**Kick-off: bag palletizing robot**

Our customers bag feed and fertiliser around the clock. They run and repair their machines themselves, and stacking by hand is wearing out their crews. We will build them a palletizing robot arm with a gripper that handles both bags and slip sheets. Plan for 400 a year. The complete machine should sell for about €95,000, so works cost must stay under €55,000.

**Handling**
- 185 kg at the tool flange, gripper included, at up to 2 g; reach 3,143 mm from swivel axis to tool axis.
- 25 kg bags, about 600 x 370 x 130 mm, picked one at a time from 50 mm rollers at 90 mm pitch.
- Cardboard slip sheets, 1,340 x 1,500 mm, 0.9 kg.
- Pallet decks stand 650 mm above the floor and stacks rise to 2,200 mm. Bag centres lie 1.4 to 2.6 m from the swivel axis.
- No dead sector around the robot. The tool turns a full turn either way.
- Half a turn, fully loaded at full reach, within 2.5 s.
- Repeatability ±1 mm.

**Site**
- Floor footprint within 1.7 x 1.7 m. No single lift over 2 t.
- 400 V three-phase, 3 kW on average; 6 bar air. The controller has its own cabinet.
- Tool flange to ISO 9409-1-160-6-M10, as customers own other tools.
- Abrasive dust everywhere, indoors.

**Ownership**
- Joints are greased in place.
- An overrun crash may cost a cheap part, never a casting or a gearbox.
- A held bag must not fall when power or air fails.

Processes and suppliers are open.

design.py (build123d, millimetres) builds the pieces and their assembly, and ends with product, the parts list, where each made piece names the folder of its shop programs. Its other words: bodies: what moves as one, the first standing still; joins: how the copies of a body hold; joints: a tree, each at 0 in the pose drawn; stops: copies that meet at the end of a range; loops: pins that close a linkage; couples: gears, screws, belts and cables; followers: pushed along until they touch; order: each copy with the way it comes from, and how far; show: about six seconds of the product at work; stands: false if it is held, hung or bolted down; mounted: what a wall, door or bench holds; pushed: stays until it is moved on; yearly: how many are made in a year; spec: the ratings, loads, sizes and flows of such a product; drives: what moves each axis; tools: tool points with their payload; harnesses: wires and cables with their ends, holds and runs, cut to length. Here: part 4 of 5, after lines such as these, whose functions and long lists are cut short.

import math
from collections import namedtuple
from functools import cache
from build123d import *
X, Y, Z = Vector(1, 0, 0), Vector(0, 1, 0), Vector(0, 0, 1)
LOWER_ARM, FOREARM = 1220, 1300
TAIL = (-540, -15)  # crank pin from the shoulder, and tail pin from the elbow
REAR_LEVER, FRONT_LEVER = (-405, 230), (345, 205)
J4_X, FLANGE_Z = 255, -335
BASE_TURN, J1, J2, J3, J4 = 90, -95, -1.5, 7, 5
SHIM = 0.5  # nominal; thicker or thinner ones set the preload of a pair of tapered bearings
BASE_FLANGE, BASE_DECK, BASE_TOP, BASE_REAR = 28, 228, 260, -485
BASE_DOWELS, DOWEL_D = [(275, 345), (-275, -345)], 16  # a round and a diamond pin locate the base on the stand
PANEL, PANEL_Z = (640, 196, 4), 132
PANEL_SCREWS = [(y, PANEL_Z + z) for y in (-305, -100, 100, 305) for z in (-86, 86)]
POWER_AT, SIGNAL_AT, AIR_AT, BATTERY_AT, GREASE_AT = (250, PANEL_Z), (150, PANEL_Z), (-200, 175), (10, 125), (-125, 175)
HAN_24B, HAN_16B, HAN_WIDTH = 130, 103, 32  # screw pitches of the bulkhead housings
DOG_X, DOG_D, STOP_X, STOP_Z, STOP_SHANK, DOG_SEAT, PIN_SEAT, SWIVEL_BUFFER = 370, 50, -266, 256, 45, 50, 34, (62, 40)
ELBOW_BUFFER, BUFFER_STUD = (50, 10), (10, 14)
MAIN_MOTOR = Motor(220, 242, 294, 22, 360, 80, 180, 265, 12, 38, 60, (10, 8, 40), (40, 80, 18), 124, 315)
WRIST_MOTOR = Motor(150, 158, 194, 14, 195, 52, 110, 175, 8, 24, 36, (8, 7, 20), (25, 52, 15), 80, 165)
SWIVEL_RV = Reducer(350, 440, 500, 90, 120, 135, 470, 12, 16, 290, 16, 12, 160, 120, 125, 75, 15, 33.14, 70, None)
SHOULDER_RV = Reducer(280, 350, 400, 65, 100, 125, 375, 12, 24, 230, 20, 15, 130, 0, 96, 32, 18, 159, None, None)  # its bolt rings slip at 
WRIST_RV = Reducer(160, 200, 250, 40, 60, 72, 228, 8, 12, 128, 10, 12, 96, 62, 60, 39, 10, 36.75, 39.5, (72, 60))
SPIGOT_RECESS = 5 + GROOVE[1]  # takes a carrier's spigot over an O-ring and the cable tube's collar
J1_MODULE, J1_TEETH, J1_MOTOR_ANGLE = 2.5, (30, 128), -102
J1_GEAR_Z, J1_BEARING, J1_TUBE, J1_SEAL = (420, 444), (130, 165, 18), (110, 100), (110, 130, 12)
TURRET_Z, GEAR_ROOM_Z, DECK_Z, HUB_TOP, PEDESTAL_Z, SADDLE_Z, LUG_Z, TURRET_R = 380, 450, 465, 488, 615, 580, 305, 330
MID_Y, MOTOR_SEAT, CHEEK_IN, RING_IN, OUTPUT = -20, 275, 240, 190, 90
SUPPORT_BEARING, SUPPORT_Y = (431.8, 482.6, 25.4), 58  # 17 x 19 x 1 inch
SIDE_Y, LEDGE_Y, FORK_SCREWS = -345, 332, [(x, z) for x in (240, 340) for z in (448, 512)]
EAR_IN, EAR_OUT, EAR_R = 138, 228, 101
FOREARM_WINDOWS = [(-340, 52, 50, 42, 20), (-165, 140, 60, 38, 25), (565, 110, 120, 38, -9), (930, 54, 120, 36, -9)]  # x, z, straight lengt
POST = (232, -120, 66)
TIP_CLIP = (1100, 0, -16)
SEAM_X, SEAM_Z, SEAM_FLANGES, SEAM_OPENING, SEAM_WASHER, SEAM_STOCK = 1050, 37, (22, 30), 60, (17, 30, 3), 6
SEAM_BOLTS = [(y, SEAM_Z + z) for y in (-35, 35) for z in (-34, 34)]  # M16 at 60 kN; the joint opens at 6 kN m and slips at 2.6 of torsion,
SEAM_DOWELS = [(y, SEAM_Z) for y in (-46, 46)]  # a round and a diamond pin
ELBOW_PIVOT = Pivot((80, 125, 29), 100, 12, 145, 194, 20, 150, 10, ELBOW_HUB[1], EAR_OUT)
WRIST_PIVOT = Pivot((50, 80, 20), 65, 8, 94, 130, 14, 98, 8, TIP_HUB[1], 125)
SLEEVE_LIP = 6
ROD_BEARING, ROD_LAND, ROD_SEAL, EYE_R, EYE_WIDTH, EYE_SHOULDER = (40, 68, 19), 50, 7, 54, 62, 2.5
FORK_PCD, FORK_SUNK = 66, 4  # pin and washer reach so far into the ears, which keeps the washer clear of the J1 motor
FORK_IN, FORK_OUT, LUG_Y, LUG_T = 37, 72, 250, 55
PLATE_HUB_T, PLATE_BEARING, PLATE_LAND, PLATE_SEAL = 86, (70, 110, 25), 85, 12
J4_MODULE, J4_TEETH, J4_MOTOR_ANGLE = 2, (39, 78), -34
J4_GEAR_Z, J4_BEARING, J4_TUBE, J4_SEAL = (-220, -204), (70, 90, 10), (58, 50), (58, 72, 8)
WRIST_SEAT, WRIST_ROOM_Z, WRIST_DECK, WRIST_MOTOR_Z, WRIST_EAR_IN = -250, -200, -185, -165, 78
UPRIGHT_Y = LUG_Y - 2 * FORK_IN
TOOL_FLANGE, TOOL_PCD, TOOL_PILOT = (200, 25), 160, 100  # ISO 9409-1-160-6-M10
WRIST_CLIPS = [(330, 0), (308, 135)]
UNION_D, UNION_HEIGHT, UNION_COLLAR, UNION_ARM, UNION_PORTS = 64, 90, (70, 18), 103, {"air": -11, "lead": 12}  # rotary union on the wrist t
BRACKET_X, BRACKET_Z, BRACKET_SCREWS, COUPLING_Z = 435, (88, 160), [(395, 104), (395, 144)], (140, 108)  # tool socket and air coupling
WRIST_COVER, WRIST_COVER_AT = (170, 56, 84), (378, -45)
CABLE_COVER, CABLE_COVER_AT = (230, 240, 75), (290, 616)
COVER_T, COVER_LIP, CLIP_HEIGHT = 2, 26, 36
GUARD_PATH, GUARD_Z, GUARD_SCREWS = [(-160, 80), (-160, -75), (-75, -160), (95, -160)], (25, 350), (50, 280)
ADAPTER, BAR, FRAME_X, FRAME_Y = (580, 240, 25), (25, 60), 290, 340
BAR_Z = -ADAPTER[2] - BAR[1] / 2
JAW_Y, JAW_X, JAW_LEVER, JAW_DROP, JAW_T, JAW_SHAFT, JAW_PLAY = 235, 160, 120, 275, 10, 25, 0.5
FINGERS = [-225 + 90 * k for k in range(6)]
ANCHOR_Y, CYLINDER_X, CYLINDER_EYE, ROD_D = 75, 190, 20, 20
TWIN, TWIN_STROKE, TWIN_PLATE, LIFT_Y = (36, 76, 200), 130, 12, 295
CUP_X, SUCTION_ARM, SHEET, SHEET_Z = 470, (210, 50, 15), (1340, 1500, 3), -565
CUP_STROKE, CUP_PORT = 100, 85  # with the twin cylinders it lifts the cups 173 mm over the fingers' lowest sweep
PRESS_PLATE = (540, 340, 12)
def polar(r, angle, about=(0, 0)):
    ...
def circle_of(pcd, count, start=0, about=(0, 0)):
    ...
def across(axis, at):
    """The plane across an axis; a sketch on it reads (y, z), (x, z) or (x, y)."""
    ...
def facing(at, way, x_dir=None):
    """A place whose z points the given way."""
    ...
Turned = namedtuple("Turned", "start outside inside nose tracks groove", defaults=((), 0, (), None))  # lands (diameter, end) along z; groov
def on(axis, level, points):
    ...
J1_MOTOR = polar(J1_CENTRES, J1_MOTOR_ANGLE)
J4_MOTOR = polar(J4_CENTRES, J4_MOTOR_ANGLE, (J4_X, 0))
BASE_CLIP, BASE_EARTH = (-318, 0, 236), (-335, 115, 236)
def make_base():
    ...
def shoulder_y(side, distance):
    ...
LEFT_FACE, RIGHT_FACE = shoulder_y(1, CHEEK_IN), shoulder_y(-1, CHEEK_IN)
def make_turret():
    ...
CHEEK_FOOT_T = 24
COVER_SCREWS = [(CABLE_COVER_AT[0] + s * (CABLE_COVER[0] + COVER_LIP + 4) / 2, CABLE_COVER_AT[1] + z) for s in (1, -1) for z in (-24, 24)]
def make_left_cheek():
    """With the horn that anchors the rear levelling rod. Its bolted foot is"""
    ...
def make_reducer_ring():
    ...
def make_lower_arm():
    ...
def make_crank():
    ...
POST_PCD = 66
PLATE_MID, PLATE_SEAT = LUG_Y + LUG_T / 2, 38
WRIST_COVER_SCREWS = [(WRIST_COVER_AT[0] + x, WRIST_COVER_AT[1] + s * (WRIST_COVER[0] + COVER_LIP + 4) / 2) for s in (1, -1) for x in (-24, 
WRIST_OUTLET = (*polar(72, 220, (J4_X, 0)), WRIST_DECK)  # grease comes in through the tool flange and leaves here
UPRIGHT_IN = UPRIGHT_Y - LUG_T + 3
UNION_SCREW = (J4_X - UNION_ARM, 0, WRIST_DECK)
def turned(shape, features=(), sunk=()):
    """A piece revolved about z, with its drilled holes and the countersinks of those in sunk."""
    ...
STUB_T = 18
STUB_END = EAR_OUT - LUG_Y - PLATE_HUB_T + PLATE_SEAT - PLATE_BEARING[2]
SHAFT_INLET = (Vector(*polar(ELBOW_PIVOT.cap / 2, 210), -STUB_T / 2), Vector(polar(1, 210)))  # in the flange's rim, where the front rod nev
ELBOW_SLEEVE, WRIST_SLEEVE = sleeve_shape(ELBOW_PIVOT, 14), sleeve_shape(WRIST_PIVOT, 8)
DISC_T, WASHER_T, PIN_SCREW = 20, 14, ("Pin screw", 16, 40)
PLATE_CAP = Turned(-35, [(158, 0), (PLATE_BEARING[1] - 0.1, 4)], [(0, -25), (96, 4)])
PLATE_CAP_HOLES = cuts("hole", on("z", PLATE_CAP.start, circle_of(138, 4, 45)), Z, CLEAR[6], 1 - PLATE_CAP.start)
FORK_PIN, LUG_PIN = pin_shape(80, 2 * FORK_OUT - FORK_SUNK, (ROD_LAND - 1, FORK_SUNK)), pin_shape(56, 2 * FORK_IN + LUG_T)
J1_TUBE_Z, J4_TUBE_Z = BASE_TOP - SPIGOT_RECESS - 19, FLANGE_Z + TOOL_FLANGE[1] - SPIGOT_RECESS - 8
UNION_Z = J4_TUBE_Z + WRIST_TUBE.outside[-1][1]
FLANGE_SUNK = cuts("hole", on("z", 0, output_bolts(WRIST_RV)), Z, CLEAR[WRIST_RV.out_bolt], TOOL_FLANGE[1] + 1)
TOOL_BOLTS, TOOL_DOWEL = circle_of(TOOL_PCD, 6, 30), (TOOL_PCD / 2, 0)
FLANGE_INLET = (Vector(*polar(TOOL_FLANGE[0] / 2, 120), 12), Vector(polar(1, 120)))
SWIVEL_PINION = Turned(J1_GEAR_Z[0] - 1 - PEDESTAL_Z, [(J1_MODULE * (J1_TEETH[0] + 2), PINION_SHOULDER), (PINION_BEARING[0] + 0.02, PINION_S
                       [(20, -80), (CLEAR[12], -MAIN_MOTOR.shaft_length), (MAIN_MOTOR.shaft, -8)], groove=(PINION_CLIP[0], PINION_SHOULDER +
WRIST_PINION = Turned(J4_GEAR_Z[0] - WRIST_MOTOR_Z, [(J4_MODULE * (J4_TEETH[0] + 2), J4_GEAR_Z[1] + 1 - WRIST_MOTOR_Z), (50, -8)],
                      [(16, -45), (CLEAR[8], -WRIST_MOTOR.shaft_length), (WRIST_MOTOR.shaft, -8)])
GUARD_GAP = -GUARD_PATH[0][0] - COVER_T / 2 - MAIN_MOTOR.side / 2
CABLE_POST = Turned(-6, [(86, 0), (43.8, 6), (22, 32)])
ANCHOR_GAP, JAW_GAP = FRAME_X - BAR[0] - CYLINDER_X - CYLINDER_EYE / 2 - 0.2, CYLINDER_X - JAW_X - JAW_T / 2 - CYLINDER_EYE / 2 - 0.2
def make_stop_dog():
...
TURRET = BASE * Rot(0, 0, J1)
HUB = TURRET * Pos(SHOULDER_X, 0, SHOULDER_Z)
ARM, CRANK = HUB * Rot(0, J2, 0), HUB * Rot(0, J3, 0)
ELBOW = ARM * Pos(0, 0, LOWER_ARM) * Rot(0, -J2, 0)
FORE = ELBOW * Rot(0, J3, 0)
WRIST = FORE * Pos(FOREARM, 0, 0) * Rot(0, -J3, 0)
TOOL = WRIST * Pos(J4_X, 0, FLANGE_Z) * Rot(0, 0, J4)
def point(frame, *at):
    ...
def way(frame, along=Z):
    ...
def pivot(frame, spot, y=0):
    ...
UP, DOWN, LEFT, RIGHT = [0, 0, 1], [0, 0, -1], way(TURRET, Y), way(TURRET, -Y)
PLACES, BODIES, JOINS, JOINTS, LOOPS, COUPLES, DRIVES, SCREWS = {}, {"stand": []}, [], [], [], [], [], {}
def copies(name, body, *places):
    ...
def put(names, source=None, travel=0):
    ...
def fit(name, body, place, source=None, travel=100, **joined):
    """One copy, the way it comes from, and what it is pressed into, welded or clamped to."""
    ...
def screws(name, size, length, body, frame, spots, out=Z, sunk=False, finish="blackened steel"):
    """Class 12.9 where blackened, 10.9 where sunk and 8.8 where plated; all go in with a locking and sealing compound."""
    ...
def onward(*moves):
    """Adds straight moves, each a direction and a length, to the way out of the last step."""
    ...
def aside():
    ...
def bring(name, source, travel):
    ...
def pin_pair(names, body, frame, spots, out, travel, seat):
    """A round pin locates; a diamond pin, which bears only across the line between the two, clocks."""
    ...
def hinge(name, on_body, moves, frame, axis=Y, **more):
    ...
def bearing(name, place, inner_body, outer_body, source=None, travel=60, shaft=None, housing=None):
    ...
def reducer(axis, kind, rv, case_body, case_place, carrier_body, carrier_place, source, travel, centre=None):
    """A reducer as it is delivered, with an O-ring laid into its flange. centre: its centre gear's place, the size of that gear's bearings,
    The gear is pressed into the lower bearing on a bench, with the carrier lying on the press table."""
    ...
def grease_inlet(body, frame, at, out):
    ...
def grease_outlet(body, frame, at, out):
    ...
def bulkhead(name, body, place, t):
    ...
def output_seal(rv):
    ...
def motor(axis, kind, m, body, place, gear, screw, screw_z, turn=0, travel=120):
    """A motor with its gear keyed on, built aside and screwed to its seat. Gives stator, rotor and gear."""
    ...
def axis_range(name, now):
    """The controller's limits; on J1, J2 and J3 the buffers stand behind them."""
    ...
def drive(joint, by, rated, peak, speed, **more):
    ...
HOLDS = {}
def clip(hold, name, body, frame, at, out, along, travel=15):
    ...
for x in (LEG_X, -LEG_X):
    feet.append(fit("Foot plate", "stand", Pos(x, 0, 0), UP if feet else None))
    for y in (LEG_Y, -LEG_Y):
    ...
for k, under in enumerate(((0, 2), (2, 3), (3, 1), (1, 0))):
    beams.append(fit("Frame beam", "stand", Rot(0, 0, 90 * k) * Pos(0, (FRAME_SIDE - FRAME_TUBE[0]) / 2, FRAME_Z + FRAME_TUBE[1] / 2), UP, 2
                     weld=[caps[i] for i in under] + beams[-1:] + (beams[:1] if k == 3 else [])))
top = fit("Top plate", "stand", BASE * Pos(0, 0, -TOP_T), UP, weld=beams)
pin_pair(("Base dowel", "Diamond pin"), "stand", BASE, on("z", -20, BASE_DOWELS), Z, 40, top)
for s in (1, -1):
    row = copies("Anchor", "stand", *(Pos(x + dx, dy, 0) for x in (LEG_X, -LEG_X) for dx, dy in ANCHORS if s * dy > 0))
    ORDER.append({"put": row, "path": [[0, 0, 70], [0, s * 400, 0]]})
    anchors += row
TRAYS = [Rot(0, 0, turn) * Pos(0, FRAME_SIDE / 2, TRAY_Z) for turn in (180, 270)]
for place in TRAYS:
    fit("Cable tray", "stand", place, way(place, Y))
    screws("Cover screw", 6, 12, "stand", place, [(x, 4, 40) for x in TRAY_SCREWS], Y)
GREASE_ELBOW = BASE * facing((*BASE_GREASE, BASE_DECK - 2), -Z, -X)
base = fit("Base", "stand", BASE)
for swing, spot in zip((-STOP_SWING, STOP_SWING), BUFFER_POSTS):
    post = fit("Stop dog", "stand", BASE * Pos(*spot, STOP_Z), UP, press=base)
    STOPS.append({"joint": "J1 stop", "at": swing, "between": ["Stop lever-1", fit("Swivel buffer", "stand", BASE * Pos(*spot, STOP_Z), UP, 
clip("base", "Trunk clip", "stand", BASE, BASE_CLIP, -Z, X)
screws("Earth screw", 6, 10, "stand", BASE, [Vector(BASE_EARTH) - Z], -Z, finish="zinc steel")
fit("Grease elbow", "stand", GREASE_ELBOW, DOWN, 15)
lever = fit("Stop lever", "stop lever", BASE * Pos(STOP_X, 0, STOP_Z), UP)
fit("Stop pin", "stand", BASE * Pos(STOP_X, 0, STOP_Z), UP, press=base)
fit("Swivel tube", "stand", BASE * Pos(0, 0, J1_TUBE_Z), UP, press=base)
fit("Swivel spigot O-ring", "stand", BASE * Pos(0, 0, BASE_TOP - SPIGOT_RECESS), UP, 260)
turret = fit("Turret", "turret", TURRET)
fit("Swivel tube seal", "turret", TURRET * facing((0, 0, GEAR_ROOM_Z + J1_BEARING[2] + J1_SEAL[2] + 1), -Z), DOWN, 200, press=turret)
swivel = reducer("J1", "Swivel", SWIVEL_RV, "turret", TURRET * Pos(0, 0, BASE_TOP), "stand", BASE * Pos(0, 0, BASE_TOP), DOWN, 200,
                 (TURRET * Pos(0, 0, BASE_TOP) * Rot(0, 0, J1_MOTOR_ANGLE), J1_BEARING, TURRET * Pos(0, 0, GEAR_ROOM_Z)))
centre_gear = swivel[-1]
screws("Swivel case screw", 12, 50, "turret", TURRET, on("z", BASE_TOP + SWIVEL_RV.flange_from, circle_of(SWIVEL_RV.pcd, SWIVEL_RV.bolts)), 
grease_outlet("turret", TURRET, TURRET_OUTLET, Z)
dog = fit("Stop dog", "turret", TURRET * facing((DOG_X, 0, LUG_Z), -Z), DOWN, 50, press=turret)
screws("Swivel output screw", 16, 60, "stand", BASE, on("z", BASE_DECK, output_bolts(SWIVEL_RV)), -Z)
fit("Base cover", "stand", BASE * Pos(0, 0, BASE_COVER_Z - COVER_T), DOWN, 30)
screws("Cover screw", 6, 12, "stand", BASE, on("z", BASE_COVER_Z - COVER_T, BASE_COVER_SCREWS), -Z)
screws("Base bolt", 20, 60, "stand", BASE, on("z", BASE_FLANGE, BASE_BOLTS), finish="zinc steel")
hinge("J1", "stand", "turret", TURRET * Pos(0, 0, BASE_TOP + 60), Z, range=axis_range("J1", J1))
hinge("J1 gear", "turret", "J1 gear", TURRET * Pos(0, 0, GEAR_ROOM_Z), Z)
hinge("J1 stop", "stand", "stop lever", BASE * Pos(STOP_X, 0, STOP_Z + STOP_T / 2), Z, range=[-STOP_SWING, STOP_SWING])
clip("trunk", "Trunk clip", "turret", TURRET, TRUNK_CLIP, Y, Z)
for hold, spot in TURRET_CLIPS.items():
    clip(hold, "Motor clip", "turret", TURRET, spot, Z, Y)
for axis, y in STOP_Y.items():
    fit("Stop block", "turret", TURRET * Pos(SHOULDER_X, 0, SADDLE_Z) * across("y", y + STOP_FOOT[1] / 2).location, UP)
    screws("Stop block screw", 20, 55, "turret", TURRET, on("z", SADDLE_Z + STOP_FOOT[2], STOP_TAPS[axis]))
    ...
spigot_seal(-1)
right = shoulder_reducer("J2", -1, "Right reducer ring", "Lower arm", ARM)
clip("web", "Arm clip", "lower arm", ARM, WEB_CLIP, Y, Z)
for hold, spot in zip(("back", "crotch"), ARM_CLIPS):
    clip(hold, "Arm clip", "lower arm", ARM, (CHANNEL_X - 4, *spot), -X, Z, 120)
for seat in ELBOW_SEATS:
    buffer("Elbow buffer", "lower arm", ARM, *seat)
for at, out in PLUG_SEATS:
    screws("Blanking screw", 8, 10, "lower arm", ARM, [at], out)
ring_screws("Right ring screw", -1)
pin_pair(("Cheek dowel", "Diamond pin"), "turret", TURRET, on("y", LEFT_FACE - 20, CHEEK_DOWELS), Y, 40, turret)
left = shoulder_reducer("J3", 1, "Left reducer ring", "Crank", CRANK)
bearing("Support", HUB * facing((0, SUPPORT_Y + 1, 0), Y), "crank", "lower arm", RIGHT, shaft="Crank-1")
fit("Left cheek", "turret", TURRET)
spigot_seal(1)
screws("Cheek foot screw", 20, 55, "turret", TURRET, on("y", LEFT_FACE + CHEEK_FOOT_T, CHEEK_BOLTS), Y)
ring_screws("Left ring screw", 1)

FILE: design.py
# The controller keeps the angle between the arms, 90 + J2 - J3, within 26 and 165 degrees, and so sets the reach.
# With 185 kg on the flange, weight asks 5,500 N m of J2 and 3,400 of J3 at most: the drive rod hands the forearm's moment to J3.
for name, side, link, unit, now, after in (("J2", -1, "lower arm", right, J2, {"J3": 25 - J3}), ("J3", 1, "crank", left, J3, {"J2": 63 - J2})):
    hinge(name, "turret", link, HUB * Pos(0, shoulder_y(side, OUTPUT + 60), 0), range=axis_range(name, now), after=after)
    parts = motor(name, "Main", MAIN_MOTOR, "turret", HUB * facing((0, shoulder_y(side, MOTOR_SEAT), 0), Y * side, -Z), "Shoulder reducer gear",
                  ("Input gear screw", 12, 30), -MAIN_MOTOR.shaft_length - 10, travel=200)
    COUPLES.append({"follows": f"{name} rotor", "drive": name, "ratio": side * SHOULDER_RV.ratio, "between": [parts[2], unit[2]], "unit": True})
    drive(name, parts, 7000, 17500, 140, brake=True)


# Elbow and wrist pivots: the forearm carries the bearings, the forks carry flanged trunnions.
# In all pivots the seals' lips point outward: they keep dust out, and let spent grease pass when fresh is pumped in behind the bearings.
def pivot_bearings(kind, sleeve, p, frame, shaft_body, casting):
    for side in (-1, 1):
        out, source = Y * side, way(frame, Y * side)
        seat = fit(sleeve, "forearm", frame * facing((0, side * p.hub, 0), -out), source, press=casting)
        mouth = p.hub + SLEEVE_LIP
        if p is ELBOW_PIVOT:  # the forearm is open behind these bearings
            fit("Elbow end cap", "forearm", frame * facing(out * (p.hub - ELBOW_SLEEVE.inside[-1][1]), out), source, press=seat)
        bearing(kind, frame * facing((0, side * (mouth - p.seal - 1 - p.bearing[2]), 0), out), shaft_body, "forearm", housing=seat)
        fit(f"{kind} seal", "forearm", frame * facing((0, side * (mouth - p.seal), 0), out), source, 30, press=seat)


def trunnion(name, p, body, frame, side, t, screw, shim=None, inlet=None):
    place = frame * facing((0, side * (p.ear + SHIM * bool(shim)), 0), Y * -side)
    if shim:
        fit(shim, body, place, way(place, -Z), 160)
    fit(name, body, place, way(place, -Z), 160)
    screws(*screw, body, place, on("z", -t, circle_of(p.pcd, 6)), -Z, sunk=True)
    grease_inlet(body, place, *(inlet or ((0, 0, -t), -Z)))


def link(name, ends, source):
    """A rod with two tapered roller bearings in each eye. ends: the middle of the eye, the body that holds its pin, the pin, and the side of its head."""
    body, (first, last) = name.lower(), (end[0] for end in ends)
    aside()
    shank = last.position - first.position
    place = Plane(first.position, x_dir=shank, z_dir=(TURRET * Pos(Y)).position - TURRET.position).location
    eye = fit(name, body, place)
    for x, (frame, host, pin, _) in zip((0, shank.length), ends):
        fit("Rod circlip", body, place * facing((x, 0, -EYE_SHOULDER / 2), Z, -Y), way(frame, Y), 60, snap=eye)
        grease_inlet(body, place, (x, -EYE_R, 0), -Y)
        for out in (Y, -Y):
            if out == -Y:
                fit("Rod spacer", host, frame * facing(out * (EYE_SHOULDER / 2), Y), way(frame, out), 60)
            bearing("Rod", frame * facing(out * (EYE_SHOULDER / 2), out), host, body, housing=eye)
            fit("Rod seal", body, frame * facing(out * (EYE_WIDTH / 2 - ROD_SEAL), out), way(frame, out), 20, press=eye)
            if pin == "Lug pin":
                fit("Seal spacer", host, frame * facing(out * FORK_IN, -out), way(frame, out), 20)
    bring(body, source, 250)
    hinge(body, ends[0][1], body, first)
    LOOPS.append({"between": [body, ends[1][1]], "at": point(last, 0, 0, 0), "axis": LEFT})


def rod_pin(frame, host, pin, side):
    out, head, foot = Y * side, *((FORK_OUT, FORK_OUT - FORK_SUNK) if pin == "Fork pin" else (FORK_IN, FORK_IN + LUG_T))
    for ear in (Y, -Y) * (pin == "Fork pin"):
        fit("Fork sleeve", host, frame * facing(ear * foot, -ear), way(frame, ear), 60)
    fit(pin, host, frame * facing(out * head, -out), way(frame, out), head + foot + 2)
    if pin == "Fork pin":
        screws("Fork pin screw", 6, 20, host, frame, on("y", side * (head - FORK_PIN.start), circle_of(FORK_PCD, 4, 45)), out)
    fit("Fork washer" if pin == "Fork pin" else "Pin washer", host, frame * facing(out * -foot, -out), way(frame, -out), 20)
    screws(*PIN_SCREW, host, frame, [out * -(foot + WASHER_T)], -out, finish="zinc steel")


REAR_ROD_Y, FRONT_ROD_Y = LUG_Y + LUG_T + FORK_IN, LUG_Y - FORK_IN
FRONT_ENDS = [(pivot(ELBOW, FRONT_LEVER, FRONT_ROD_Y), "elbow plate", "Lug pin", -1), (pivot(WRIST, FRONT_LEVER, FRONT_ROD_Y), "wrist", "Lug pin", 1)]
aside()
forearm = fit("Forearm", "forearm", FORE)
aside()
tip = fit("Forearm tip", "forearm", FORE)
bought("Tip dowel", "ISO2338 12x30", "steel")
bought("Tip diamond pin", "hardened diamond locating pin 12 x 30", "steel", 23)
pin_pair(("Tip dowel", "Tip diamond pin"), "forearm", FORE, on("x", SEAM_X + 15, SEAM_DOWELS), -X, 30, tip)
bring("forearm tip", way(FORE, X), 40)
bought("Tip washer", "ISO7089 M16", "zinc steel")
for spot in on("x", SEAM_X - SEAM_FLANGES[0], SEAM_BOLTS):
    window = (way(FORE), FOREARM_WINDOWS[-1][1] - spot.Z), (way(FORE, Y), 120)
    fit("Tip washer", "forearm", FORE * facing(spot, -X), way(FORE, -X), 55)
    onward(*window)
    screws("Tip screw", 16, 50, "forearm", FORE, [spot - X * SEAM_WASHER[2]], -X, finish="zinc steel")
    onward(*window)
pivot_bearings("Elbow", "Elbow sleeve", ELBOW_PIVOT, ELBOW, "lower arm", forearm)
pivot_bearings("Tip", "Wrist sleeve", WRIST_PIVOT, WRIST, "wrist", tip)
place = FORE * facing(POST, Y)
aside()
fit("Cable post", "forearm", place)
clip("elbow", "Arm clip", "forearm", place, (0, 0, CABLE_POST.outside[-1][1]), Z, X)
bring("cable post", RIGHT, 120)
screws("Plate screw", 6, 16, "forearm", place, on("z", CABLE_POST.start, circle_of(POST_PCD, 4, 45)), -Z)
clip("tip", "Arm clip", "forearm", FORE, TIP_CLIP, Z, X, 150)
bring("forearm", UP, 350)
EARS = ARM * Pos(0, 0, LOWER_ARM)
trunnion("Elbow trunnion", ELBOW_PIVOT, "lower arm", EARS, -1, ELBOW_PIVOT.cap_t, ("Elbow cap screw", 10, 35), "Elbow shim")
trunnion("Elbow shaft", ELBOW_PIVOT, "lower arm", EARS, 1, STUB_T, ("Elbow cap screw", 10, 35), inlet=SHAFT_INLET)
hinge("elbow", "lower arm", "forearm", ELBOW)

aside()
plate = fit("Elbow plate", "elbow plate", ELBOW)

for y, out in ((LUG_Y + PLATE_SEAT, -Y), (LUG_Y + PLATE_HUB_T - PLATE_SEAT, Y)):
    if out == Y:
        fit("Plate spacer", "lower arm", ELBOW * facing((0, y, 0), -Y), LEFT, 60)
    bearing("Plate", ELBOW * facing((0, y, 0), out), "lower arm", "elbow plate", housing=plate)
fit("Plate seal", "elbow plate", ELBOW * facing((0, LUG_Y + PLATE_SEAL, 0), -Y), RIGHT, 30, press=plate)
hinge("plate", "lower arm", "elbow plate", ELBOW * Pos(0, LUG_Y + PLATE_HUB_T / 2, 0))
link("Front rod", FRONT_ENDS, RIGHT)
rod_pin(*FRONT_ENDS[0])
bring("elbow plate", LEFT, 120)
fit("End disc", "lower arm", ELBOW * facing((0, EAR_OUT - STUB_END, 0), Y), LEFT, 40)
screws(*PIN_SCREW, "lower arm", ELBOW, [(0, EAR_OUT - STUB_END + DISC_T, 0)], Y, finish="zinc steel")
place = ELBOW * facing((0, LUG_Y + PLATE_HUB_T, 0), -Y)
fit("Plate cap", "elbow plate", place, LEFT, 40)
screws("Plate cap screw", 6, 45, "elbow plate", place, [cut.at for cut in PLATE_CAP_HOLES], -Z, sunk=True)
grease_inlet("elbow plate", place, (0, 0, PLATE_CAP.start), -Z)

# Wrist, built on a bench
J4_OUT = FLANGE_Z + TOOL_FLANGE[1]
J4_AXIS = WRIST * Pos(J4_X, 0, 0)
hinge("wrist", "forearm", "wrist", WRIST)
hinge("J4", "wrist", "flange", J4_AXIS * Pos(0, 0, J4_OUT + 30), Z, range=axis_range("J4", J4))
hinge("J4 gear", "wrist", "J4 gear", J4_AXIS * Pos(0, 0, WRIST_ROOM_Z), Z)
aside()
housing = fit("Wrist housing", "wrist", WRIST)
grease_outlet("wrist", WRIST, WRIST_OUTLET, Z)
for hold, name, (x, z) in zip(("wrist", "tool"), ("Arm clip", "Tool clip"), WRIST_CLIPS):
    clip(hold, name, "wrist", WRIST, (x, UPRIGHT_IN, z), -Y, X, 300)
SOCKET, COUPLING = (WRIST * facing((BRACKET_X + COVER_T / 2, COUPLING_Y, z), X, Z) for z in COUPLING_Z)
aside()
fit("Tool bracket", "wrist", WRIST * Pos(0, 0, BRACKET_Z[0]))
bulkhead("Tool socket", "wrist", SOCKET, COVER_T)
bulkhead("Tool union", "wrist", COUPLING, COVER_T)
bring("tool bracket", way(WRIST, X), 100)
screws("Cover screw", 6, 12, "wrist", WRIST, on("y", UPRIGHT_IN - COVER_T, BRACKET_SCREWS), -Y)
fit("Wrist tube seal", "wrist", J4_AXIS * facing((0, 0, WRIST_ROOM_Z + J4_BEARING[2] + J4_SEAL[2] + 1), -Z), DOWN, 100, press=housing)
unit = reducer("J4", "Wrist", WRIST_RV, "wrist", J4_AXIS * Pos(0, 0, J4_OUT), "flange", TOOL * Pos(0, 0, TOOL_FLANGE[1]), DOWN, 100,
               (J4_AXIS * Pos(0, 0, J4_OUT) * Rot(0, 0, J4_MOTOR_ANGLE), J4_BEARING, J4_AXIS * Pos(0, 0, WRIST_ROOM_Z)))
wrist_gear = unit[-1]
screws("Wrist case screw", 8, 35, "wrist", J4_AXIS, on("z", J4_OUT + WRIST_RV.flange_from, circle_of(WRIST_RV.pcd, WRIST_RV.bolts)), -Z)
aside()
flange = fit("Tool flange", "flange", TOOL)
fit("Wrist tube", "flange", J4_AXIS * Pos(0, 0, J4_TUBE_Z), UP, 40, press=flange)
fit("Wrist spigot O-ring", "flange", TOOL * Pos(0, 0, TOOL_FLANGE[1] - SPIGOT_RECESS), UP, 180)
bought("Flange dowel", "hardened diamond locating pin 6 x 16", "steel", 3)  # the carrier's spigot centres the flange, and this pin only clocks it
fit("Flange dowel", "flange", TOOL * Pos(*polar(*WRIST_RV.dowel), TOOL_FLANGE[1] - 8) * Rot(0, 0, WRIST_RV.dowel[1] + 90), UP, 20, press=flange)
grease_inlet("flange", TOOL, *FLANGE_INLET)
bring("tool flange", DOWN, 180)
screws("Flange screw", WRIST_RV.out_bolt, 40, "flange", TOOL, [cut.at for cut in FLANGE_SUNK], -Z, sunk=True)
J4_SEAT = WRIST * Pos(*J4_MOTOR, WRIST_MOTOR_Z) * Rot(0, 0, J4_MOTOR_ANGLE + 90)
j4 = motor("J4", "Wrist", WRIST_MOTOR, "wrist", J4_SEAT, "Wrist pinion", ("Wrist pinion screw", 8, 20), WRIST_PINION.inside[0][1], 90 + 180 / J4_TEETH[0], 80)
COUPLES += [{"follows": "J4 gear", "drive": "J4", "ratio": -WRIST_RV.ratio, "between": [wrist_gear, unit[2]], "unit": True},
            {"follows": "J4 rotor", "drive": "J4 gear", "ratio": -J4_TEETH[1] / J4_TEETH[0], "between": [j4[2], wrist_gear]}]
drive("J4", j4, 700, 2000, 305, brake=True)
bring("wrist", way(WRIST, X), 250)
for side in (-1, 1):
    trunnion("Wrist trunnion", WRIST_PIVOT, "wrist", WRIST, side, WRIST_PIVOT.cap_t, ("Wrist cap screw", 8, 30), "Wrist shim")

rod_pin(*FRONT_ENDS[1])

# The two rods behind the lower arm
for name, source, ends in (("Drive rod", way(TURRET, -X), [(pivot(CRANK, TAIL), "crank", "Fork pin", 1), (pivot(FORE, TAIL), "forearm", "Fork pin", 1)]),
                           ("Rear rod", LEFT, [(pivot(HUB, REAR_LEVER, REAR_ROD_Y), "turret", "Lug pin", 1), (pivot(ELBOW, REAR_LEVER, REAR_ROD_Y), "elbow plate", "Lug pin", 1)])):
    link(name, ends, source)
    for end in ends:
        rod_pin(*end)

# The swivel motor stands beside the crank pin, and goes in after it
J1_SEAT = TURRET * Pos(*J1_MOTOR, PEDESTAL_Z)
j1 = motor("J1", "Main", MAIN_MOTOR, "turret", J1_SEAT * Rot(0, 0, 180), "Swivel pinion", ("Main motor screw", 12, 40), SWIVEL_PINION.inside[0][1], J1_MOTOR_ANGLE + 180 / J1_TEETH[0], 220)
COUPLES += [{"follows": "J1 gear", "drive": "J1", "ratio": SWIVEL_RV.ratio, "between": [centre_gear, swivel[2]], "unit": True},
            {"follows": "J1 rotor", "drive": "J1 gear", "ratio": -J1_TEETH[1] / J1_TEETH[0], "between": [j1[2], centre_gear]}]
drive("J1", j1, 3920, 9800, 140, brake=True)

# Gripper: two TIG-welded jaws between two side bars, which hang under the adapter plate. At 6 bar each jaw is held shut with 118 N m;
# a 25 kg bag under the press plate opens it with 35. The regulator plates give the twin cylinders of press and cups 1.5 bar.
aside()
adapter = fit("Adapter plate", "flange", TOOL * Pos(0, 0, -ADAPTER[2] / 2))
fit("Centring ring", "flange", TOOL, UP, 40, press=adapter)
bought("Tool dowel", "ISO2338 10x24", "steel")
fit("Tool dowel", "flange", TOOL * Pos(*TOOL_DOWEL, -14), UP, 30, press=adapter)
bring("adapter", DOWN, 60)
screws("Tool screw", 10, 45, "flange", TOOL, on("z", -ADAPTER[2], TOOL_BOLTS), -Z)
HALVES = [TOOL, TOOL * Rot(0, 0, 180)]
aside()
for k, half in enumerate(HALVES, 1):
    jaw, axle = f"jaw {k}", half * Pos(0, JAW_Y, BAR_Z)
    aside()
    shaft = fit("Jaw shaft", jaw, axle)
    arms = [fit("Jaw arm", jaw, axle * across("x", s * JAW_X - JAW_T / 2).location, way(half, X * s), 150, weld=shaft) for s in (1, -1)]
    fit("Jaw tie", jaw, axle * Pos(0, 0, -JAW_LEVER), way(half, X), 360, weld=arms)
    comb = fit("Finger bar", jaw, axle * Pos(0, 0, -JAW_DROP), way(half, X), 450, weld=arms)
    for x in FINGERS:
        fit("Finger", jaw, axle * Pos(x, 0, -JAW_DROP), DOWN, 50, weld=comb)
    for s in (1, -1):
        fit("Jaw collar", jaw, axle * facing((s * (FRAME_X - BAR[0] - 4 - JAW_PLAY), 0, 0), X * -s), way(half, X * s), 60, weld=shaft)  # welded on its inner side
    bring(jaw, way(half, Y) if k > 1 else None, 100)
    hinge(jaw, "flange", jaw, axle, X)
for half in HALVES:
    aside()
    bar = fit("Side bar", "flange", half * Pos(BAR_X, 0, BAR_Z) * Rot(0, 0, 90))
    for s in (1, -1):
        fit("Jaw bush", "flange", half * facing((FRAME_X - BAR[0], s * JAW_Y, BAR_Z), X), way(half, -X), 40, press=bar)
    bring(bar.lower(), way(half, X), 60)
for half in HALVES:
    fit("End bar", "flange", half * Pos(0, FRAME_Y + BAR[0] / 2, BAR_Z), way(half, Y))
    screws("Gripper screw", 8, 40, "flange", half, [(s * BAR_X, FRAME_Y + BAR[0], BAR_Z + z) for s in (1, -1) for z in PAIR], Y, finish="zinc steel")
CYLINDERS, TWINS, CUPS = [], [], []


def twin(body, place, out):
    parts = put(copies("Twin cylinder", "flange", place) + copies("Twin rods", body, place * Pos(0, 0, -out)), UP, 20)
    screws("Cylinder screw", 8, 55, "flange", place, [(TWIN[0], 0, z - BAR[1] / 2) for z in PAIR], X, finish="zinc steel")
    TWINS.append((parts[0], place))
    if not any(joint["name"] == body for joint in JOINTS):
        JOINTS.append({"name": body, "type": "slide", "on": "flange", "moves": body, "at": point(place, TWIN[0] / 2, TWIN_RODS[0], -TWIN[2] + 15), "axis": DOWN, "range": [-out, TWIN_STROKE - out]})
        drive(body, parts, *((200, 290) if body == "press" else (100, 145)), 300)


for half in HALVES:
    twin("press", half * Pos(FRAME_X - BAR[0], 0, -ADAPTER[2]) * Rot(0, 0, 180), 0)
for k, half in enumerate(HALVES, 1):
    eye, end = Vector(CYLINDER_X, -ANCHOR_Y, BAR_Z), Vector(CYLINDER_X, JAW_Y, BAR_Z - JAW_LEVER)
    place = half * facing(eye, end - eye, X)
    CYLINDERS.append(place)
    aside()
    parts = put(copies("Jaw cylinder", f"barrel {k}", place) + copies("Jaw piston", f"piston {k}", place))
    fit("Jaw stud", f"jaw {k}", half * facing(end - X * (CYLINDER_EYE / 2 + 0.2 + JAW_GAP), X), way(half, -X), 30)
    bring(f"jaw cylinder {k}", DOWN, 60)
    onward((way(half, -Y), 90), (DOWN, 180), (way(half, X), 300))
    fit("Anchor stud", "flange", half * facing((FRAME_X - BAR[0], -ANCHOR_Y, BAR_Z), -X), way(half, X), 130, press=f"Side bar-{k}")
    for name, body, spot, out, length in (("Anchor", "flange", eye, -X, 16), ("Jaw", f"jaw {k}", end, X, 55)):
        fit("Stud washer", body, half * facing(spot + out * (CYLINDER_EYE / 2 + 0.2), out), way(half, out), 10)
        screws(f"{name} stud screw", 8, length, body, half, [spot + out * (CYLINDER_EYE / 2 + 2.2)], out, finish="zinc steel")
    hinge(f"barrel {k}", "flange", f"barrel {k}", place, X)
    JOINTS.append({"name": f"open {k}", "type": "slide", "on": f"barrel {k}", "moves": f"piston {k}", "at": point(place, 0, 0, 220), "axis": way(place), "range": [0, JAW_STROKE]})
    LOOPS.append({"between": [f"piston {k}", f"jaw {k}"], "at": point(half, *end), "axis": way(half, X)})
    drive(f"open {k}", parts, 1050, 1170, 300)
fit("Press plate", "press", TOOL * Pos(0, 0, ARM_TOP + TWIN_STROKE - PRESS_PLATE[2]), way(TOOL, X), 600)
screws("Press plate screw", 6, 20, "press", TOOL, on("z", ARM_TOP + TWIN_STROKE - PRESS_PLATE[2], PRESS_SCREWS), -Z, finish="zinc steel")
for k, corner in enumerate((half * Pos(0, s * LIFT_Y, 0) for half in HALVES for s in (1, -1)), 1):
    lift = f"lift {k}"
    twin(lift, corner * Pos(FRAME_X, 0, -ADAPTER[2]), TWIN_STROKE)
    fit("Suction arm", lift, corner * Pos(ARM_MID, 0, ARM_TOP - SUCTION_ARM[2] / 2), DOWN, 30)
    screws("Suction arm screw", 6, 25, lift, corner, [(FRAME_X + TWIN[0] / 2, y, ARM_TOP - SUCTION_ARM[2]) for y in (-8, 8)], -Z, finish="zinc steel")
    cup, place = f"cup {k}", corner * Pos(CUP_X, 0, ARM_TOP)
    parts = put(copies("Cup cylinder", lift, place) + copies("Cup stem", cup, place), UP, 200)
    fit("Suction cup", cup, place * Pos(0, 0, STEM), DOWN, 30, press=parts[1])
    CUPS.append((parts[0], corner))
    JOINTS.append({"name": cup, "type": "slide", "on": lift, "moves": cup, "at": point(place, 0, 0, -55), "axis": DOWN, "range": [-CUP_STROKE, 0]})
    drive(cup, parts, 12, 25, 300)  # its spring lifts
VALVE_BLOCK = TOOL * Pos(VALVES_X, FRAME_Y + BAR[0], BAR_Z)
fit("Valve block", "flange", VALVE_BLOCK, way(TOOL, Y))
screws("Gripper screw", 8, 40, "flange", VALVE_BLOCK, [(x, -BAR[0], 0) for x in VALVE_SCREWS], -Y, finish="zinc steel")
for k, half in enumerate(HALVES):
    for hold, name, y in zip((f"Lift {2 * k + 1}", f"Lift {2 * k + 2}", f"Jaw and press {k + 1}"), ("Tool clip", "Tool clip", "Hose clip"), HOSE_CLIPS):
        clip(hold, name, "flange", half, (BAR_X, y, -ADAPTER[2]), Z, X)
clip("feed", "Tool clip", "flange", TOOL, (FEED_CLIP_X, FRAME_Y + BAR[0] / 2, -ADAPTER[2]), Z, X)
bring("gripper", DOWN, 150)
for half in HALVES:
    screws("Gripper screw", 8, 40, "flange", half, [(BAR_X, y, 0) for y in FRAME_SCREWS], finish="zinc steel")
    onward((way(half, X), 300))

# The rotary union comes last, with the gripper's lines already plugged into it
UNION_STATOR = J4_AXIS * Pos(0, 0, UNION_Z)
UNION_ROTOR = UNION_STATOR * Rot(0, 0, J4)
put(copies("Union stator", "wrist", UNION_STATOR) + copies("Union rotor", "flange", UNION_ROTOR), UP, 450)
bought("Union set screw", "ISO4026 M5x6", "blackened steel")
for at, out in UNION_SET:
    fit("Union set screw", "flange", UNION_ROTOR * facing(at, out, Z), way(UNION_ROTOR, out), 10)
screws("Cover screw", 6, 12, "wrist", WRIST, [Vector(UNION_SCREW) + Z * UNION_ARM_T])

# Connector plate, guards and covers
PANEL_FACE = BASE_REAR - PANEL[2]
POWER, SIGNAL, BATTERY, AIR, GREASE = (BASE * facing((PANEL_FACE, *spot), -X) for spot in (POWER_AT, SIGNAL_AT, BATTERY_AT, AIR_AT, GREASE_AT))
aside()
fit("Connector plate", "stand", BASE * across("x", PANEL_FACE).location)
bulkhead("Air union", "stand", AIR, PANEL[2])
bulkhead("Grease union", "stand", GREASE, PANEL[2])
grease_inlet("stand", GREASE, (0, 0, GREASE_UNION.outside[-1][1]), Z)
bring("connector plate", way(AIR), 100)
screws("Plate screw", 6, 16, "stand", BASE, on("x", PANEL_FACE, PANEL_SCREWS), -X)
for place, socket, hood, pitch in ((POWER, "Power socket", "Power hood", HAN_24B), (SIGNAL, "Panel socket", "Plug hood", HAN_16B)):
    fit(socket, "stand", place, way(place), 30)
    screws("Socket screw", 4, 10, "stand", place, on("z", 4, socket_screws(pitch)), finish="zinc steel")
    fit(hood, "stand", place, way(place), 30)
fit("Battery case", "stand", BATTERY, way(BATTERY), 30)
put(copies("Cell", "stand", *(BATTERY * facing((x, -CELL[1] / 2, 22.8), Y) for x, _ in CELL_SPOTS)), way(BATTERY), 50)
fit("Battery lid", "stand", BATTERY * Pos(0, 0, 40), way(BATTERY), 30)
screws("Battery screw", 4, 50, "stand", BATTERY, on("z", 45, BATTERY_SCREWS))
guard_spots = [(out, [out * (MAIN_MOTOR.side / 2) + Z * z for z in GUARD_SCREWS]) for out in (-X, -Y)]
for out, spots in guard_spots:
    put(copies("Guard spacer", "turret", *(J1_SEAT * facing(spot, out) for spot in spots)), way(TURRET, out), 20)
fit("Motor guard", "turret", J1_SEAT * Pos(0, 0, GUARD_Z[0]), way(TURRET, (-X - Y).normalized()), 100)
for out, spots in guard_spots:
    screws("Guard screw", 6, 60, "turret", J1_SEAT, [spot + out * (GUARD_GAP + COVER_T) for spot in spots], out, finish="zinc steel")
for side, y in ((-1, SIDE_Y), (1, LEDGE_Y)):
    fit("Fork bracket", "turret", TURRET * Plane((FORK_FROM, y, FORK_Z), x_dir=Y * -side, z_dir=X).location, way(TURRET, Y * side))
    screws("Fork bracket screw", 12, 25, "turret", TURRET, on("y", y + side * FORK_BRACKET.t, FORK_SCREWS), Y * side)
for name, body, frame, y, (x, z), sheet, along, spots in (("Cable cover", "turret", TURRET, LEFT_FACE + CHEEK_FOOT_T + 2, CABLE_COVER_AT, CABLE_HAT, Z, COVER_SCREWS),
                                                          ("Wrist cover", "wrist", WRIST, UPRIGHT_Y - 3, WRIST_COVER_AT, WRIST_HAT, X, WRIST_COVER_SCREWS)):
    fit(name, body, frame * Plane(Vector(x, y, z) - along * (sheet.length / 2), x_dir=Y.cross(along), z_dir=along).location, LEFT, 120)
    screws("Cover screw", 6, 12, body, frame, on("y", y + COVER_T, spots), Y)
fit("Slip sheet", "flange", TOOL * Pos(0, 0, SHEET_Z - SHEET[2] / 2), DOWN, 50)

# ---------------------------------------------------------------- wiring
# The controller stands in a cabinet of its own; its stop circuit cuts the amplifier and the brake supply on two channels.
# The breaker and the fuses of these rails are in the cabinet.
#   400 V three-phase, servo amplifier -> power socket -> J1, J2, J3 at 28 A each and J4 at 6.5 A, with an earth core each
#   Protective earth, 10 mm2 in the supply cable -> earth terminal of the power socket's frame, listed as its pin 25 -> the base's earth screw
#   24 V, brake outputs -> power socket -> four spring brakes, 1.2 A each, in the motors' cables
#   5 V and a serial pair, encoder inputs -> signal socket -> four encoders, 0.3 A each, in screened cables
#   6 V, four LR20 cells -> a pair of leads for each encoder, crimped with its cores in 0.75 mm2 contacts of the signal socket -> the turn counters
#   24 V and IO-Link, tool output -> signal socket -> tool socket on the wrist -> slip ring of the rotary union -> valve block, 0.5 A
#   6 bar, air union -> 8 mm hose -> tool union on the wrist -> rotary union -> valve block -> 6 mm hoses to the cylinders and cups

def end(copy, by, frame, at, out, **more):
    return {"on": copy, "by": by, "at": point(frame, *at), "out": way(frame, out), **more}


def led(frame, *spots):
    return [point(frame, *spot) for spot in spots]


def tie(copy, frame, at, along):
    return {"tie": copy, "at": point(frame, *at), "along": way(frame, along)}


def sleeved(*via):
    return {"via": list(via), "cover": "sleeve"}


def hose(d, start, finish):
    return {"kind": f"blue PU hose {d}x{d - 2}", "d": d, "from": start, "to": finish}


ends = {"power": end("Connector plate-1", "heavy-duty 25", POWER, (0, 0, -14), -Z, drawn="Power socket-1", amps=40),
        "earth": end("Earth screw-1", "ring M6", BASE, BASE_EARTH, -X, row=DOWN),
        "signal": end("Connector plate-1", "heavy-duty 40", SIGNAL, (0, 0, -14), -Z, drawn="Panel socket-1", amps=10),
        "battery": end("Battery case-1", "solder", BATTERY, (0, 0, -10), -Z, fitted_in_place=True),
        "air": end("Air union-1", "fitting", AIR, (0, 0, -22), -Z),
        "socket": end("Tool socket-1", "M12 4", SOCKET, (0, 0, 22), Z),
        "coupling": end("Tool union-1", "fitting", COUPLING, (0, 0, 48), Z)}


def tool_cable(start, finish, first_pin=1):
    return {"kind": "4x0.34 robot cable", "d": 5.2, "from": start, "to": finish,
            "cores": [[net, str(first_pin + k), str(1 + k), colour, 0.5] for k, (net, colour) in enumerate((("+24V", "brown"), ("TOOL_IN", "white"), ("0V", "blue"), ("IO_LINK", "black")))]}


cables = [tool_cable("signal", "socket", 25), hose(8, "air", "coupling")]
wires = [["PE", "power.25", "earth.1", "10 mm2 green-yellow flex"]]
heavy_pins, light_pins = iter(range(1, 13)), iter(range(13, 25))  # of the power socket's 40 A and 16 A modules

for k, (kind, m, copy, plug, amps) in enumerate([("Main", MAIN_MOTOR, n, "M40 6", 28) for n in (3, 1, 2)] + [("Wrist", WRIST_MOTOR, 1, "M23 6", 6.5)]):
    axis, place = f"J{k + 1}", PLACES[f"{kind} motor stator"][copy - 1]
    ends[f"{axis} power"] = end(f"{kind} motor stator-{copy}", plug, place, (socket_x(m), socket_y(m), m.socket - 10), -Z)
    ends[f"{axis} encoder"] = end(f"{kind} motor cap-{copy}", "M12 8", place, (socket_x(m), -socket_y(m), m.length + 8), -Z)
    for start, finish, what, across_d, cores in (
            ("power", f"{axis} power", "6x1 robot cable", 8.3,
             (("U", "black", amps), ("V", "brown", amps), ("PE", "green-yellow", 0), ("BRAKE", "red", 1.2), ("BRAKE_0V", "blue", 1.2), ("W", "grey", amps))),
            ("signal", f"{axis} encoder", "6x0.34 screened robot cable", 6.3,
             (("5V", "red", 0.3), ("0V", "blue", 0.3), ("A", "green", 0.02), ("B", "yellow", 0.02), ("6V", "pink", 0.01), ("0VB", "grey", 0.01)))):
        cores = [[net if net in ("6V", "0VB") else f"{axis}_{net}", str(6 * k + pin), str(pin), colour, load] for pin, (net, colour, load) in enumerate(cores, 1)]
        if start == "power":
            for core in cores:
                core[1] = str(next(heavy_pins if m is MAIN_MOTOR and "BRAKE" not in core[0] else light_pins))
        else:
            wires += [[net, f"battery.{pole}", f"signal.{pin}", f"AWG24 {colour}", load] for (net, pin, _, _, load), pole, colour in zip(cores[4:], (1, 2), ("red", "black"))]
        if start == "power" and m is MAIN_MOTOR:  # single fine-stranded cores, which twist easily in the swivel; they are sleeved from end to end
            wires += [[net, f"{start}.{a}", f"{finish}.{b}", f"{0.75 if 'BRAKE' in net else 10} mm2 {colour} flex 600 V", load] for net, a, b, colour, load in cores]
        else:
            cables.append({"kind": what, "d": across_d, "from": start, "to": finish, "cores": cores})

SLEEVE = "red sleeve"
ARM_RUNS = [sleeved("power", 357, *led(BASE, (-425, 190, 138), (-418, 90, 175), (-375, 15, 200)), "base"),
            sleeved("signal", 262, *led(BASE, (-425, 110, 138), (-385, 25, 190)), "base"),
            sleeved("battery", 207, "base"),
            ["earth", 180, "base"],
            ["air", 292, *led(BASE, (-425, -150, 180), (-400, -40, 200)), "base"],
            sleeved("base", 1488, *led(BASE, (-200, 60, 170), (-100, 170, 120), (50, 200, 75), (180, 130, 50), (190, 20, 45), (80, -15, 75), (0, 0, 240), (0, -15, 480)), "trunk"),
            sleeved("trunk", 530, *led(TURRET, (-25, -20, 690), (-120, 50, 680), (-205, 45, 560)), "deck"),
            sleeved("deck", 440, *led(TURRET, (-190, -190, 560), (-175, -228, 700)), "J1 power"),
            ["deck", 510, *led(TURRET, (-190, -145, 560), (-175, -157, 700)), "J1 encoder"],
            sleeved("trunk", 345, *led(TURRET, (30, -48, 680), (110, -60, 680), (175, -105, 630)), "right"),
            sleeved("right", 565, *led(TURRET, (190, -270, 633), (192, -385, 635), (290, -440, 690), (380, -440, 780)), "J2 power"),
            ["right", 700, *led(TURRET, (190, -270, 633), (192, -385, 635), (280, -480, 670), (370, -560, 780)), "J2 encoder"],
            sleeved("trunk", 430, *led(TURRET, (35, -35, 680), (130, -5, 675), (240, 50, 625)), "left"),
            sleeved("left", 470, *led(TURRET, (290, 235, 616), (305, 340, 660), (370, 400, 775)), "J3 power"),
            ["left", 570, *led(TURRET, (290, 235, 616), (305, 350, 660), (380, 460, 780)), "J3 encoder"],
            {"via": ["trunk", 785, *led(TURRET, (45, -50, 715), (200, -55, 790), (360, -55, 930)), "web"], "cover": SLEEVE},
            {"via": ["web", 385, *led(ARM, (5, -62, 300), (-30, -70, 385), (-65, -80, 470)), "back"], "cover": SLEEVE},
            {"via": ["back", 145, "crotch"], "cover": SLEEVE},
            {"via": ["crotch", 812, *led(ARM, (-70, -75, 860), (-55, -20, 1050)), *led(FORE, (10, -20, 10), (120, -45, 62)), "elbow"], "cover": SLEEVE},
            {"via": ["elbow", 890, *led(FORE, (560, -25, 95), (900, 0, 45)), "tip"], "cover": "sleeve"},
            {"via": ["tip", 615, *led(WRIST, (-105, 0, 75), (-20, 15, 130), (100, 45, 90), (220, 80, 15)), "wrist"], "cover": "sleeve"},
            ["wrist", 425, *led(WRIST, (450, 85, -15), (500, 60, -90), (440, 40, -145)), "J4 power"],
            ["wrist", 415, *led(WRIST, (470, 85, -5), (525, 45, -55), (465, 5, -75)), "J4 encoder"],
            {"via": ["wrist", 460, *led(WRIST, (530, 88, 0), (625, 88, 28), (635, 88, 95)), "split"], "cover": "yellow sleeve"},
            ["split", 91, "socket"],
            ["split", 106, "coupling"]]
HOLDS["split"] = {"at": point(WRIST, BRACKET_X + 150, COUPLING_Y, sum(COUPLING_Z) / 2), "along": way(WRIST, -X), "body": "wrist"}
tool_clip, feed_clip = HOLDS.pop("tool"), HOLDS.pop("feed")
HARNESSES = [{"name": "Arm", "after": "@gripper", "ends": ends, "holds": {name: hold for name, hold in HOLDS.items() if name.islower()}, "runs": ARM_RUNS, "cables": cables, "wires": wires}]


def union_ends(copy, place, z, out):
    return {"ring": end(copy, "lead", place, (UNION_PORTS["lead"], 0, z), out), "union": end(copy, "fitting", place, (UNION_PORTS["air"], 0, z), out)}


# The rotary union takes all of J4's turn: the lines above it stand still on the wrist, and those below go round with the gripper
HARNESSES.append({
    "name": "Tool",
    "ends": {"socket": end("Tool socket-1", "M12 4", SOCKET, (0, 0, -22), -Z), "coupling": end("Tool union-1", "fitting", COUPLING, (0, 0, -22), -Z),
             **union_ends("Union stator-1", UNION_STATOR, UNION_HEIGHT + UNION_FITTING, Z)},
    "holds": {"tool": tool_clip, "fork": {"at": point(WRIST, J4_X - 5, 12, 15), "along": DOWN, "body": "wrist"}},
    "runs": [["socket", 72, "tool"], ["coupling", 120, "tool"], {"via": ["tool", 175, *led(WRIST, (250, 62, 105)), "fork"], "cover": "ties"}, ["fork", 70, "ring"], ["fork", 70, "union"]],
    "cables": [tool_cable("socket", "ring"), hose(8, "coupling", "union")]})
HARNESSES.append({
    "name": "Gripper feed", "after": "@gripper",
    "ends": {**union_ends("Union rotor-1", UNION_ROTOR, -UNION_FITTING, -Z),
             "valves": end("Valve block-1", "M12 4", VALVE_BLOCK, VALVE_SOCKET, -X), "inlet": end("Valve block-1", "fitting", VALVE_BLOCK, VALVE_INLET, -X)},
    "holds": {"neck": {"at": point(TOOL, 0, 0, 40), "along": DOWN, "body": "flange"}, "feed": feed_clip},
    "runs": [["ring", 128, "neck"], ["union", 128, "neck"],
             {"via": ["neck", 755, *led(TOOL, (0, 0, -25), (-10, 30, -165), (-85, 140, -150), (-125, 195, -40), (-175, 280, 20)), "feed"], "cover": "ties"},
             ["feed", 125, "valves"], ["feed", 170, "inlet"]],
    "cables": [tool_cable("ring", "valves"), hose(8, "union", "inlet")]})

# Fresh grease goes from the nipple on the connector plate to the underside of the J1 reducer
HARNESSES.append({
    "name": "Grease line", "after": "Grease elbow-1",
    "ends": {"nipple": end("Grease union-1", "fitting", GREASE, (0, 0, -22), -Z), "reducer": end("Grease elbow-1", "fitting", GREASE_ELBOW, ELBOW_MOUTH, X)},
    "runs": [["nipple", 520, "reducer"]],
    "cables": [{"kind": "PA12 grease hose 6x3", "d": 6, "from": "nipple", "to": "reducer"}]})

# From the hoods along the two trays, and on to the controller
LANE = (53, 21.5)
HARNESSES.append({
    "name": "Supply",
    "ends": {"power": end("Power socket-1", "heavy-duty 25", POWER, (0, 0, HOOD_END), Z, drawn="Power hood-1", amps=40),
             "signal": end("Panel socket-1", "heavy-duty 40", SIGNAL, (0, 0, HOOD_END), Z, drawn="Plug hood-1", amps=10),
             "air": end("Air union-1", "fitting", AIR, (0, 0, 48), Z),
             "controller": {"by": "open", "at": point(TRAYS[1], -530, *LANE), "out": way(TRAYS[1], X)}},
    "holds": {f"t{k}": tie(f"Cable tray-{tray + 1}", TRAYS[tray], (x, *LANE), -X) for k, (tray, x) in enumerate(((0, -250), (0, -450), (1, 450), (1, 50), (1, -350)), 1)},
    "runs": [["power", 960, *led(TRAYS[0], (290, 190, 345), (300, 210, 200), (200, 130, 105), (0, 58, 55)), "t1"],
             ["signal", 860, *led(TRAYS[0], (200, 170, 350), (230, 180, 220), (150, 110, 110), (-20, 55, 55)), "t1"],
             ["air", 845, *led(TRAYS[0], (-130, 100, 410), (20, 110, 290), (30, 70, 130), (-70, 55, 45)), "t1"],
             ["t1", 202, "t2", 248, *led(TRAYS[0], (-505, 52, 24), (-565, 20, 24)), *led(TRAYS[1], (505, 52, 24)), "t3", 402, "t4", 402, "t5", 182, "controller"]],
    "cables": [{"kind": "13x10 + 12x1 power cable", "d": 29, "from": "power", "to": "controller", "amps": 28},
               {"kind": "20x0.5 screened cable", "d": 13, "from": "signal", "to": "controller", "amps": 0.5}, hose(10, "air", "controller")]})


GATHER = 60  # from the valve ports to the first tie


def hoses(name, ports, length, lane, targets):
    """Hoses from ports of the valve block along a lane to their clip. targets: the fitting, the length from the clip, and the points on the way."""
    middle = tuple(sum(v) / len(ports) for v in zip(*map(valve_port, ports)))
    gather = {"at": point(VALVE_BLOCK, *(Vector(middle) - Y * GATHER)), "along": way(TOOL, -Y), "body": "flange"}
    harness = {"name": name, "ends": {}, "holds": {"gather": gather, "clip": HOLDS[name]}, "runs": [{"via": ["gather", length, *led(TOOL, *lane), "clip"], "cover": "ties"}], "cables": []}
    for k, (port, (target, rest, lead)) in enumerate(zip(ports, targets), 1):
        harness["ends"].update({f"valve {k}": end("Valve block-1", "fitting", VALVE_BLOCK, valve_port(port), -Y), f"port {k}": target})
        harness["runs"] += [[f"valve {k}", round(GATHER + 0.3 * math.dist(valve_port(port), middle)), "gather"], ["clip", rest, *lead, f"port {k}"]]
        harness["cables"].append(hose(6, f"valve {k}", f"port {k}"))
    HARNESSES.append(harness)


def twin_port(k, z):
    return end(TWINS[k][0], "fitting", TWINS[k][1], (TWIN[0] / 2, TWIN[1] / 2 + FITTING, z), Y)


for k, supply in enumerate(((165, [(212, 250, 10)]), (560, [(185, 150, 45), (180, -80, 45)]),
                            (815, [(140, 120, 25), (120, -65, 20), (0, -165, 30), (-170, -180, 25)]), (475, [(95, 215, 40), (-20, 215, 45), (-150, 190, 30)]))):
    (stem, corner), s = CUPS[k], 1 - 2 * (k % 2)
    targets = [(twin_port(2 + k, z), length, led(TWINS[2 + k][1], (80, -s * 90, 35), (110, 60 - 30 * s, z / 2), (55, 115, z + 5)))
               for z, length in zip(TWIN_PORTS, (460, 515) if s > 0 else (345, 430))]
    targets.append((end(stem, "fitting", corner, (CUP_X, 0, ARM_TOP + CUP_PORT), Z), 470, led(corner, (390, -s * 90, 5), (CUP_X, -s * 25, -130))))
    hoses(f"Lift {k + 1}", valve_ports(f"lift {k + 1}", f"cup {k + 1}"), *supply, targets)
for k, supply in enumerate(((530, [(170, 150, 25), (165, -60, 25), (215, -135, 15)]), (445, [(55, 215, 5), (-100, 160, 15), (-215, 145, 12)]))):
    half = HALVES[k]
    targets = [(twin_port(k, z), length, led(half, (345, -145, -45), (285, -130, z - 35))) for z, length in zip(TWIN_PORTS, (310, 380))]
    targets += [(end(f"Jaw cylinder-{k + 1}", "fitting", CYLINDERS[k], (-40, 0, z), -X), length,
                 led(half, (345, -145, -45), (280, -150, -125), (150, -135, -135)) + led(CYLINDERS[k], (-105, 0, z - 35))) for z, length in zip(JAW_PORTS, (570, 690))]
    hoses(f"Jaw and press {k + 1}", valve_ports(f"press {k + 1}", f"jaw {k + 1}"), *supply, targets)


def make_screw(name):
    maker, size, length = SCREWS[name]
    return maker(size, length)


def each(name, piece):
    return [place * piece for place in PLACES[name]]


if __name__ == "__main__":
    assembly = Compound(children=[
        *each("Foot plate", make_foot_plate()),  # Foot plate
        *each("Leg web", make_leg_web()),  # Leg web
        *each("Leg flange", make_leg_flange()),  # Leg flange
        *each("Leg cap", make_leg_cap()),  # Leg cap
        *each("Frame beam", make_frame_beam()),  # Frame beam
        *each("Top plate", make_top_plate()),  # Top plate
        *each("Base dowel", make_dowel(DOWEL_D, 40)),  # Base dowel
        *each("Diamond pin", make_diamond_pin(DOWEL_D, 40)),  # Diamond pin
        *each("Anchor", make_anchor()),  # Anchor
        *each("Cable tray", make_tray()),  # Cable tray
        *each("Cover screw", make_screw("Cover screw")),  # Cover screw
        *each("Base", make_base()),  # Base
        *each("Base cover", make_base_cover()),  # Base cover
        *each("Grease elbow", make_grease_elbow()),  # Grease elbow
        *each("Stop lever", make_stop_lever()),  # Stop lever
        *each("Stop pin", make_stop_pin()),  # Stop pin
        *each("Stop dog", make_stop_dog()),  # Stop dog
        *each("Stop block", make_stop_block()),  # Stop block
        *each("Stop block screw", make_screw("Stop block screw")),  # Stop block screw
        *each("Swivel buffer", turned(Turned(0, [SWIVEL_BUFFER], [(DOG_D - 0.5, SWIVEL_BUFFER[1])]))),  # Swivel buffer
        *each("Shoulder buffer", make_shoulder_buffer()),  # Shoulder buffer
        *each("Elbow buffer", make_buffer(*ELBOW_BUFFER)),  # Elbow buffer
        *each("Blanking screw", make_screw("Blanking screw")),  # Blanking screw
        *each("Trunk clip", make_clip(CLIPS["Trunk clip"])),  # Trunk clip
        *each("Earth screw", make_screw("Earth screw")),  # Earth screw
        *each("Swivel tube", make_swivel_tube()),  # Swivel tube
        *each("Swivel spigot O-ring", make_o_ring(O_RINGS["Swivel spigot O-ring"])),  # Swivel spigot O-ring
        *each("Turret", make_turret()),  # Turret
        *each("Swivel tube seal", make_lip_seal(*SEALS["Swivel tube seal"])),  # Swivel tube seal
        *each("Swivel reducer gear", make_centre_gear(SWIVEL_RV, J1_BEARING, J1_MODULE, J1_TEETH[1], [z - BASE_TOP for z in J1_GEAR_Z], GEAR_ROOM_Z - BASE_TOP, J1_TUBE[0] + 4)),  # Swivel reducer gear
        *each("Swivel gear inner ring", make_ball_ring(J1_BEARING, outer=False)),  # Swivel gear inner ring
        *each("Swivel gear outer ring", make_ball_ring(J1_BEARING, outer=True)),  # Swivel gear outer ring
        *each("Swivel reducer case", make_reducer_case(SWIVEL_RV)),  # Swivel reducer case
        *each("Swivel reducer carrier", make_reducer_carrier(SWIVEL_RV, J1_BEARING)),  # Swivel reducer carrier
        *each("Swivel reducer crankshaft", make_reducer_crankshaft(SWIVEL_RV)),  # Swivel reducer crankshaft
        *each("Swivel reducer disc", make_cycloid_disc(SWIVEL_RV)),  # Swivel reducer disc
        *each("Swivel reducer bearing", make_main_bearing(SWIVEL_RV)),  # Swivel reducer bearing
        *each("Swivel reducer seal", make_lip_seal(*output_seal(SWIVEL_RV))),  # Swivel reducer seal
        *each("Swivel centre outer ring", make_ball_ring(J1_BEARING, outer=True)),  # Swivel centre outer ring
        *each("Swivel centre inner ring", make_ball_ring(J1_BEARING, outer=False)),  # Swivel centre inner ring
        *each("Swivel O-ring", make_o_ring(O_RINGS["Swivel O-ring"])),  # Swivel O-ring
        *each("Swivel case screw", make_screw("Swivel case screw")),  # Swivel case screw
        *each("Grease nipple", make_grease_nipple()),  # Grease nipple
        *each("Grease plug", make_screw("Grease plug")),  # Grease plug
        *each("Swivel output screw", make_screw("Swivel output screw")),  # Swivel output screw
        *each("Base bolt", make_screw("Base bolt")),  # Base bolt
        *each("Motor clip", make_clip(CLIPS["Motor clip"])),  # Motor clip
        *each("Right reducer ring", make_reducer_ring()),  # Right reducer ring
        *each("Shoulder O-ring", make_o_ring(O_RINGS["Shoulder O-ring"])),  # Shoulder O-ring
        *each("Shoulder reducer case", make_reducer_case(SHOULDER_RV)),  # Shoulder reducer case

        *each("Shoulder reducer carrier", make_reducer_carrier(SHOULDER_RV)),  # Shoulder reducer carrier
        *each("Shoulder reducer crankshaft", make_reducer_crankshaft(SHOULDER_RV)),  # Shoulder reducer crankshaft
        *each("Shoulder reducer disc", make_cycloid_disc(SHOULDER_RV)),  # Shoulder reducer disc
        *each("Shoulder reducer bearing", make_main_bearing(SHOULDER_RV)),  # Shoulder reducer bearing
        *each("Shoulder reducer seal", make_lip_seal(*output_seal(SHOULDER_RV))),  # Shoulder reducer seal
        *each("Shoulder case screw", make_screw("Shoulder case screw")),  # Shoulder case screw
        *each("Lower arm", make_lower_arm()),  # Lower arm
        *each("Shoulder output screw", make_screw("Shoulder output screw")),  # Shoulder output screw
        *each("Arm clip", make_clip(CLIPS["Arm clip"])),  # Arm clip
        *each("Right ring screw", make_screw("Right ring screw")),  # Right ring screw
        *each("Cheek dowel", make_dowel(16, 40)),  # Cheek dowel
        *each("Left reducer ring", make_reducer_ring()),  # Left reducer ring
        *each("Crank", make_crank()),  # Crank
        *each("Support inner ring", make_ball_ring(SUPPORT_BEARING, outer=False)),  # Support inner ring
        *each("Support outer ring", make_ball_ring(SUPPORT_BEARING, outer=True)),  # Support outer ring
        *each("Left cheek", make_left_cheek()),  # Left cheek
        *each("Cheek foot screw", make_screw("Cheek foot screw")),  # Cheek foot screw
        *each("Left ring screw", make_screw("Left ring screw")),  # Left ring screw
        *each("Main motor stator", make_motor_stator(MAIN_MOTOR)),  # Main motor stator
        *each("Main motor rotor", make_motor_rotor(MAIN_MOTOR)),  # Main motor rotor
        *each("Main motor winding", make_motor_winding(MAIN_MOTOR)),  # Main motor winding
        *each("Main motor outer ring", make_ball_ring(MAIN_MOTOR.bearing, outer=True)),  # Main motor outer ring
        *each("Main motor inner ring", make_ball_ring(MAIN_MOTOR.bearing, outer=False)),  # Main motor inner ring
        *each("Main motor brake", make_motor_brake(MAIN_MOTOR)),  # Main motor brake
        *each("Main motor encoder", make_motor_encoder(MAIN_MOTOR)),  # Main motor encoder
        *each("Main motor cap", make_motor_cap(MAIN_MOTOR)),  # Main motor cap
        *each("Encoder cap screw", make_screw("Encoder cap screw")),  # Encoder cap screw
        *each("Main motor key", make_motor_key(MAIN_MOTOR)),  # Main motor key
